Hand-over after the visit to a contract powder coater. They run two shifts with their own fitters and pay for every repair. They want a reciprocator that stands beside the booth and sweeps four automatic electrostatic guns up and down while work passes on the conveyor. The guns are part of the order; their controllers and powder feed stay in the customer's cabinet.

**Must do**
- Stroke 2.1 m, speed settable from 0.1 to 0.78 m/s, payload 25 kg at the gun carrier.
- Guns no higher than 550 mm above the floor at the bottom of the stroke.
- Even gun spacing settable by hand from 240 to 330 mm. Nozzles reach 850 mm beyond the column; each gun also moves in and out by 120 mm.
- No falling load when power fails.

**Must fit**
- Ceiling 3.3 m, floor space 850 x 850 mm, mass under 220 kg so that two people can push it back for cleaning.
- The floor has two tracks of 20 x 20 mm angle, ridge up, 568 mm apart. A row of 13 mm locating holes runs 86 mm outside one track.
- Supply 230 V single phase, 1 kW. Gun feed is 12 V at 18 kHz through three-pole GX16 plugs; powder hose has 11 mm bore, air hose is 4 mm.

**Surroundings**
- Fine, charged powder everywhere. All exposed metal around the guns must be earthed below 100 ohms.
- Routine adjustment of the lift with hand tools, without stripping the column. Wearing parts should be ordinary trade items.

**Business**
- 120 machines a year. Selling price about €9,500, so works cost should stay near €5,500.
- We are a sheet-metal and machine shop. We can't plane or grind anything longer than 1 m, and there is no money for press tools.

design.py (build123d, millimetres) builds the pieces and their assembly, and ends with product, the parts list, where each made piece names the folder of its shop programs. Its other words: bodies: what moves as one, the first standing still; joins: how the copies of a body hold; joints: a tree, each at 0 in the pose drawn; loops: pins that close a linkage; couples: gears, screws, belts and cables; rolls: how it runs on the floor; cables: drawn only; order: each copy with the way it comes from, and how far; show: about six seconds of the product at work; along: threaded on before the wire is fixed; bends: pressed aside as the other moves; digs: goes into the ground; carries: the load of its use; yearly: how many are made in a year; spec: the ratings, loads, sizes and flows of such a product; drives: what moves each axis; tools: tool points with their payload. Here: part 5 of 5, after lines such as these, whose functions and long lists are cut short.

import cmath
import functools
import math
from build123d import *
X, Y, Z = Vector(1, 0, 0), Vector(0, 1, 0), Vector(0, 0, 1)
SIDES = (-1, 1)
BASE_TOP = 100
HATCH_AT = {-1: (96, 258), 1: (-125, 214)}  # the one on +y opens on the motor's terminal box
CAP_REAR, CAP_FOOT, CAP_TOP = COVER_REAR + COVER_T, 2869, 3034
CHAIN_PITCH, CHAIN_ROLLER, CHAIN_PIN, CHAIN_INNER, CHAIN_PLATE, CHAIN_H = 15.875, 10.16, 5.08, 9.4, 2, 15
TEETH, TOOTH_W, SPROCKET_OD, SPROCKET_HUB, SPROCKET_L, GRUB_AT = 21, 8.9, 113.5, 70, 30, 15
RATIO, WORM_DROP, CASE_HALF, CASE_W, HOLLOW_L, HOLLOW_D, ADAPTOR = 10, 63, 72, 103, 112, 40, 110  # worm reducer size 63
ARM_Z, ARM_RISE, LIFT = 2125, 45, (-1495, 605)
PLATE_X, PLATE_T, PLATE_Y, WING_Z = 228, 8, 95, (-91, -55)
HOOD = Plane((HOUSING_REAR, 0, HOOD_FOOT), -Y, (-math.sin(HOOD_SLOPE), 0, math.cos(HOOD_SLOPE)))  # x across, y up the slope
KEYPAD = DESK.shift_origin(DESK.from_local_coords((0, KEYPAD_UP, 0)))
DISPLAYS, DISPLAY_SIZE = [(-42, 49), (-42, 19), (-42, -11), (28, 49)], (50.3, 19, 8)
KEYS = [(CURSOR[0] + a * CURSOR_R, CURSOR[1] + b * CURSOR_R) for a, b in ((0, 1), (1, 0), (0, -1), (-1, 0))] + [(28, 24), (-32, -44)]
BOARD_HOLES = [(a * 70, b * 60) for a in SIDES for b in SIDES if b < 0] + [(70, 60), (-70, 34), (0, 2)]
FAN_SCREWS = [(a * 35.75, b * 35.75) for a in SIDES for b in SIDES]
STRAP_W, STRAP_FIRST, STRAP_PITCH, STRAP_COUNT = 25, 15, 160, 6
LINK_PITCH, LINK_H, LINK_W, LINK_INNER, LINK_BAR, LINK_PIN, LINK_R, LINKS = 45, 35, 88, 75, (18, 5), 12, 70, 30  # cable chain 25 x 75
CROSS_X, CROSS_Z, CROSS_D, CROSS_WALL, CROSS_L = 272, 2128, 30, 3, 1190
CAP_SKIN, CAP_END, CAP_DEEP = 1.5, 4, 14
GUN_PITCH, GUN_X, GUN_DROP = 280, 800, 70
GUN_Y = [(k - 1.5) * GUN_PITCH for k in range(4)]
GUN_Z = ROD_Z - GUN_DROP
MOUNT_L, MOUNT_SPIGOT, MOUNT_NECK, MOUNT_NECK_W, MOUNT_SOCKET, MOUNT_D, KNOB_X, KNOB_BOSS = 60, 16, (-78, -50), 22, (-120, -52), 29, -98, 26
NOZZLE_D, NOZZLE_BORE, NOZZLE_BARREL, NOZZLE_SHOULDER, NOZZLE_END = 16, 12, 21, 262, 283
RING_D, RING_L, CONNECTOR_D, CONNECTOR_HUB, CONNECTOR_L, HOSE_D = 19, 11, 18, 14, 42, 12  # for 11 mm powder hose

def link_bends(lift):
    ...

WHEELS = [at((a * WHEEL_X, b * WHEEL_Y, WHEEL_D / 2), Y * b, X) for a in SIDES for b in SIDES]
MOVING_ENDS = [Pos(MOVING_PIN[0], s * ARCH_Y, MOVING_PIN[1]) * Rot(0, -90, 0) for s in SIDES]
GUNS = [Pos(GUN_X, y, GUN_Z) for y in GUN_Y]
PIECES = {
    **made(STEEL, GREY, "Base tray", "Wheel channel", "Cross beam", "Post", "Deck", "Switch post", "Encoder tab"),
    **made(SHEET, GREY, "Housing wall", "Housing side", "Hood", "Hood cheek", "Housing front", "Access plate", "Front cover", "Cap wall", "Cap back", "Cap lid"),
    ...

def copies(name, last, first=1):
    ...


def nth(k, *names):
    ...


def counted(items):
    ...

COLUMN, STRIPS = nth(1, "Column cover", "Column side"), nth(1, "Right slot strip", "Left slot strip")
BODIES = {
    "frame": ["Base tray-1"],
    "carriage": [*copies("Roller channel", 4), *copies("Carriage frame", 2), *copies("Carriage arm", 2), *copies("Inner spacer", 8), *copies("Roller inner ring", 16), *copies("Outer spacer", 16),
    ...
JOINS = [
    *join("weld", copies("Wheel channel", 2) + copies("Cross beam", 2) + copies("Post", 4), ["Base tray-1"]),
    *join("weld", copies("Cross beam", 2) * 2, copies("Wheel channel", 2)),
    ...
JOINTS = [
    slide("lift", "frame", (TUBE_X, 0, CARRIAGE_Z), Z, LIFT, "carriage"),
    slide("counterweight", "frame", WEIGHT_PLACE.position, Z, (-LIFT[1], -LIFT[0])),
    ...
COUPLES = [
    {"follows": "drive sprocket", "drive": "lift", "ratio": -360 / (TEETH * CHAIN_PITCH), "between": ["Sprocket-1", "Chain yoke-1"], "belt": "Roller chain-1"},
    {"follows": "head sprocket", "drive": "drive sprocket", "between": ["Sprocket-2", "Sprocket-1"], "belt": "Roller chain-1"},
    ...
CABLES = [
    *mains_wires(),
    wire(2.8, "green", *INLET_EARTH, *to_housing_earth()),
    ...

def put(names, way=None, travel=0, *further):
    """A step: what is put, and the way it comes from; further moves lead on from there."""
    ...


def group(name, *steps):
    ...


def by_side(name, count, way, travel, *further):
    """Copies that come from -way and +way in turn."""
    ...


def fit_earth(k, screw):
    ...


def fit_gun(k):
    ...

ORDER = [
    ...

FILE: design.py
    group("housing",
          put("Housing wall-1"), put("Housing side-1", Y, 30), put(copies("Hatch nut", 4), Y, 8), put(copies("Hatch nut", 8, 5), -Y, 8), put("Hood-1", Z, 20), put(copies("Hood cheek", 2), X, 10),
          put(copies("Hood nut", 2), -HOOD.z_dir, 8), put(copies("Grommet", 4), HOOD.z_dir, 10), put("Mains inlet-1", Y, 35), put("Earth bolt-1", Y, 12), *fit_earth(4, "Earth nut-1")),
    put("@housing", -X, 560), *[put(copies(name, 2 * k, 2 * k - 1), Z, HATCH_AT[s][1] - BASE_TOP, Y * s * 40) for name in ("Housing washer", "Housing bolt") for k, s in counted(SIDES)],
    *by_side("Access plate", 2, Y, 10), put(copies("Hatch screw", 4), -Y, 12), put(copies("Hatch screw", 8, 5), Y, 12),

    group("arches",
          put("Arch bar-1"), put(copies("Arch floor", 2), -X, 20), put(copies("Socket plate", 2), -X, 20), *by_side("Arch cheek", 4, Y, 10), put(copies("Arch strap", 2 * STRAP_COUNT), -X, 20),
          put(copies("Arch bracket", 2), X, 20), put(copies("Lead coupler", 4), -Z, 25), put(copies("Coupler nut", 4), Z, 11, -X * 30)),
    put("@arches", -X, 80), put(copies("Arch bar screw", 2), -X, 18), *by_side("Bracket washer", 2, Y, 8), *by_side("Bracket bolt", 2, Y, 14), put(copies("Lead plug", 4), Z, 11, -X * 30),
    group("console back",
          put("Console back-1"), put(nth(1, "Inverter", "Contactor", "Power supply"), -X, 20), put(copies("Unit screw", 6), -X, 10), *fit_earth(1, "Earth screw-1")),
    put("@console back", -X, 60), put(copies("Back screw", 4), -X, 12),
    group("console",
          put("Console body-1"), put("Console top-1", Z, 20), put("Console foot-1", X, 20), put(nth(1, "Mains switch", "Mains rocker"), -Y, 30), put(nth(1, "Stop switch", "Stop button"), -Y, 36), put("Stop nut-1", Y, 35),
          put("Earth terminal-6", Y, 10), put("Earth bolt-2", Y, 12), *fit_earth(5, "Earth nut-2"),
          put(nth(1, "Fan frame", "Fan rotor"), -Y, 30), put(copies("Fan filter", 2), Y, 10), put(copies("Filter screw", 8), Y, 24),
          *[put(f"Filter nut-{k}", -Y, 8, Z * v / 2, -Y * 30) for k, (_, v) in counted(FAN_SCREWS)], put(copies("Filter nut", 8, 5), -Y, 14),
          group("board", put("Control board-1"), put(copies("Display", len(DISPLAYS)), KEYPAD.z_dir, 10), *[put(nth(k, "Key switch", "Key cap"), KEYPAD.z_dir, 10) for k, _ in counted(KEYS)]),
          group("keypad", put("Keypad bezel-1"), *[put(layer, KEYPAD.z_dir, 10) for layer in nth(1, "Keypad film", "Keypad window")], put(copies("Standoff", len(BOARD_HOLES)), -KEYPAD.z_dir, 8), put("@board", -KEYPAD.z_dir, 15),
                put(copies("Board screw", len(BOARD_HOLES)), -KEYPAD.z_dir, 8)),
          put("@keypad", KEYPAD.z_dir, 20), put(copies("Bezel screw", 4), -KEYPAD.z_dir, 8)),
    put("@console", -X, 180), put(copies("Crest screw", 2), Z, 12), put(copies("Lip screw", 2), HOOD.z_dir, 12),

    group("gun plate", put("Gun plate-1"), put(copies("Bar holder", 2), X, 20), put(copies("Serrated washer", 4), -X, 10), put(copies("Holder screw", 4), -X, 22), *fit_earth(3, "Bonding screw-1")),
    put("@gun plate", X, 30), put(copies("Arm screw", 6), X, 22),
    put(copies("Fixed chain end", 2), X, 20), put(copies("Chain end screw", 4), X, 40), put(copies("Moving chain end", 2), -X, 20), put(copies("Chain end screw", 8, 5), -X, 40),
    *[{"put": [link], "in_place": "threaded"} for link in copies("Chain link", 2 * LINKS)],  # each cable chain comes snapped together, and is hung as a whole
    put("Cross bar-1", -Y, CROSS_L / 2 + PLATE_Y), put(copies("Holder clamp screw", 2), Z, 42),
    *[put(f"Cross clamp-{k}", Y * side, CROSS_L / 2) for k, side in ((2, -1), (3, 1), (1, -1), (4, 1))], *by_side("Bar cap", 2, Y, 18),
    put(copies("Bar clamp screw", 4), -X, 42),
    *[step for k, _ in counted(GUNS) for step in (group(f"rod {k}", put(f"Gun rod-{k}"), put(f"Stop pin-{k}", Y, 30), put(f"Twin clip-{k}", X, 300), put(f"Gun socket-{k}", X, 40)), put(f"@rod {k}", X, 115))],
    put(copies("Rod cap", 4), -X, 18), put(copies("Rod clamp screw", 4), Y, 32),
    *[step for k, _ in counted(GUNS) for step in fit_gun(k)], put(copies("Clamp knob", 4), Y, 34), put(copies("Gun plug", 4), X, 12),
]

PAYLOAD = 25
SPEED = 1400 / 60 / RATIO * TEETH * CHAIN_PITCH  # mm a second at 50 Hz


def sweep_to(lift):
    """The cable chains roll along with the carriage."""
    links = {f"link {k}": rest - bend for k, (rest, bend) in counted(zip(link_bends(0) * 2, link_bends(lift) * 2))}
    return {"move": {"lift": lift, **links}, "seconds": 0.15, "steady": True}


product = {
    "name": "Powder gun reciprocator",
    "yearly": 120,
    "pieces": PIECES,
    "bodies": BODIES,
    "joins": JOINS,
    "joints": JOINTS,
    "couples": COUPLES,
    "loops": [{"between": [f"link {k * LINKS}", "carriage"], "at": list(end.position), "axis": list(Y)} for k, end in counted(MOVING_ENDS)],
    "bends": [[strip, presser] for k, strip in counted(STRIPS) for presser in (f"Carriage arm-{k}", *copies("Seal plough", 4, k)[::2])],
    "rolls": {"along": list(X), "wheels": [[f"wheel {k}", f"Track wheel-{k}"] for k, _ in counted(WHEELS)]},
    "digs": ["Locating pin-1"],
    "drives": [{"joint": "lift", "by": ["Motor housing-1", "Motor rotor-1"], "rated": 780, "peak": 1170, "speed": round(SPEED), "brake": True}],
    "tools": [{"on": "Cross bar-1", "at": [CROSS_X, 0, CROSS_Z], "payload_kg": PAYLOAD}],  # the carrier for the guns, whose nozzles stand 890 ahead of the column
    "carries": [{"on": ["Cross bar-1"], "newtons": round(9.81 * PAYLOAD)}],
    "cables": CABLES,
    "order": ORDER,
    "show": [sweep_to(lift) for lift in (*range(100, 500, 100), *range(500, -1500, -100), LIFT[0], *range(-1400, 1, 100))],
    "spec": {"grams": 177000, "size": [None, CROSS_L + 2 * CAP_END, CAP_TOP], "volts": 230, "watts": 1000,
             "flows": [{"of": "air", "bar": 0.2, "in": [GUN_X - MOUNT_L - RING_L - CONNECTOR_L + 2, GUN_Y[0], GUN_Z], "out": [GUN_X + NOZZLE_END - 2, GUN_Y[0], GUN_Z + 4.5], "bore": 2.5}]},
}
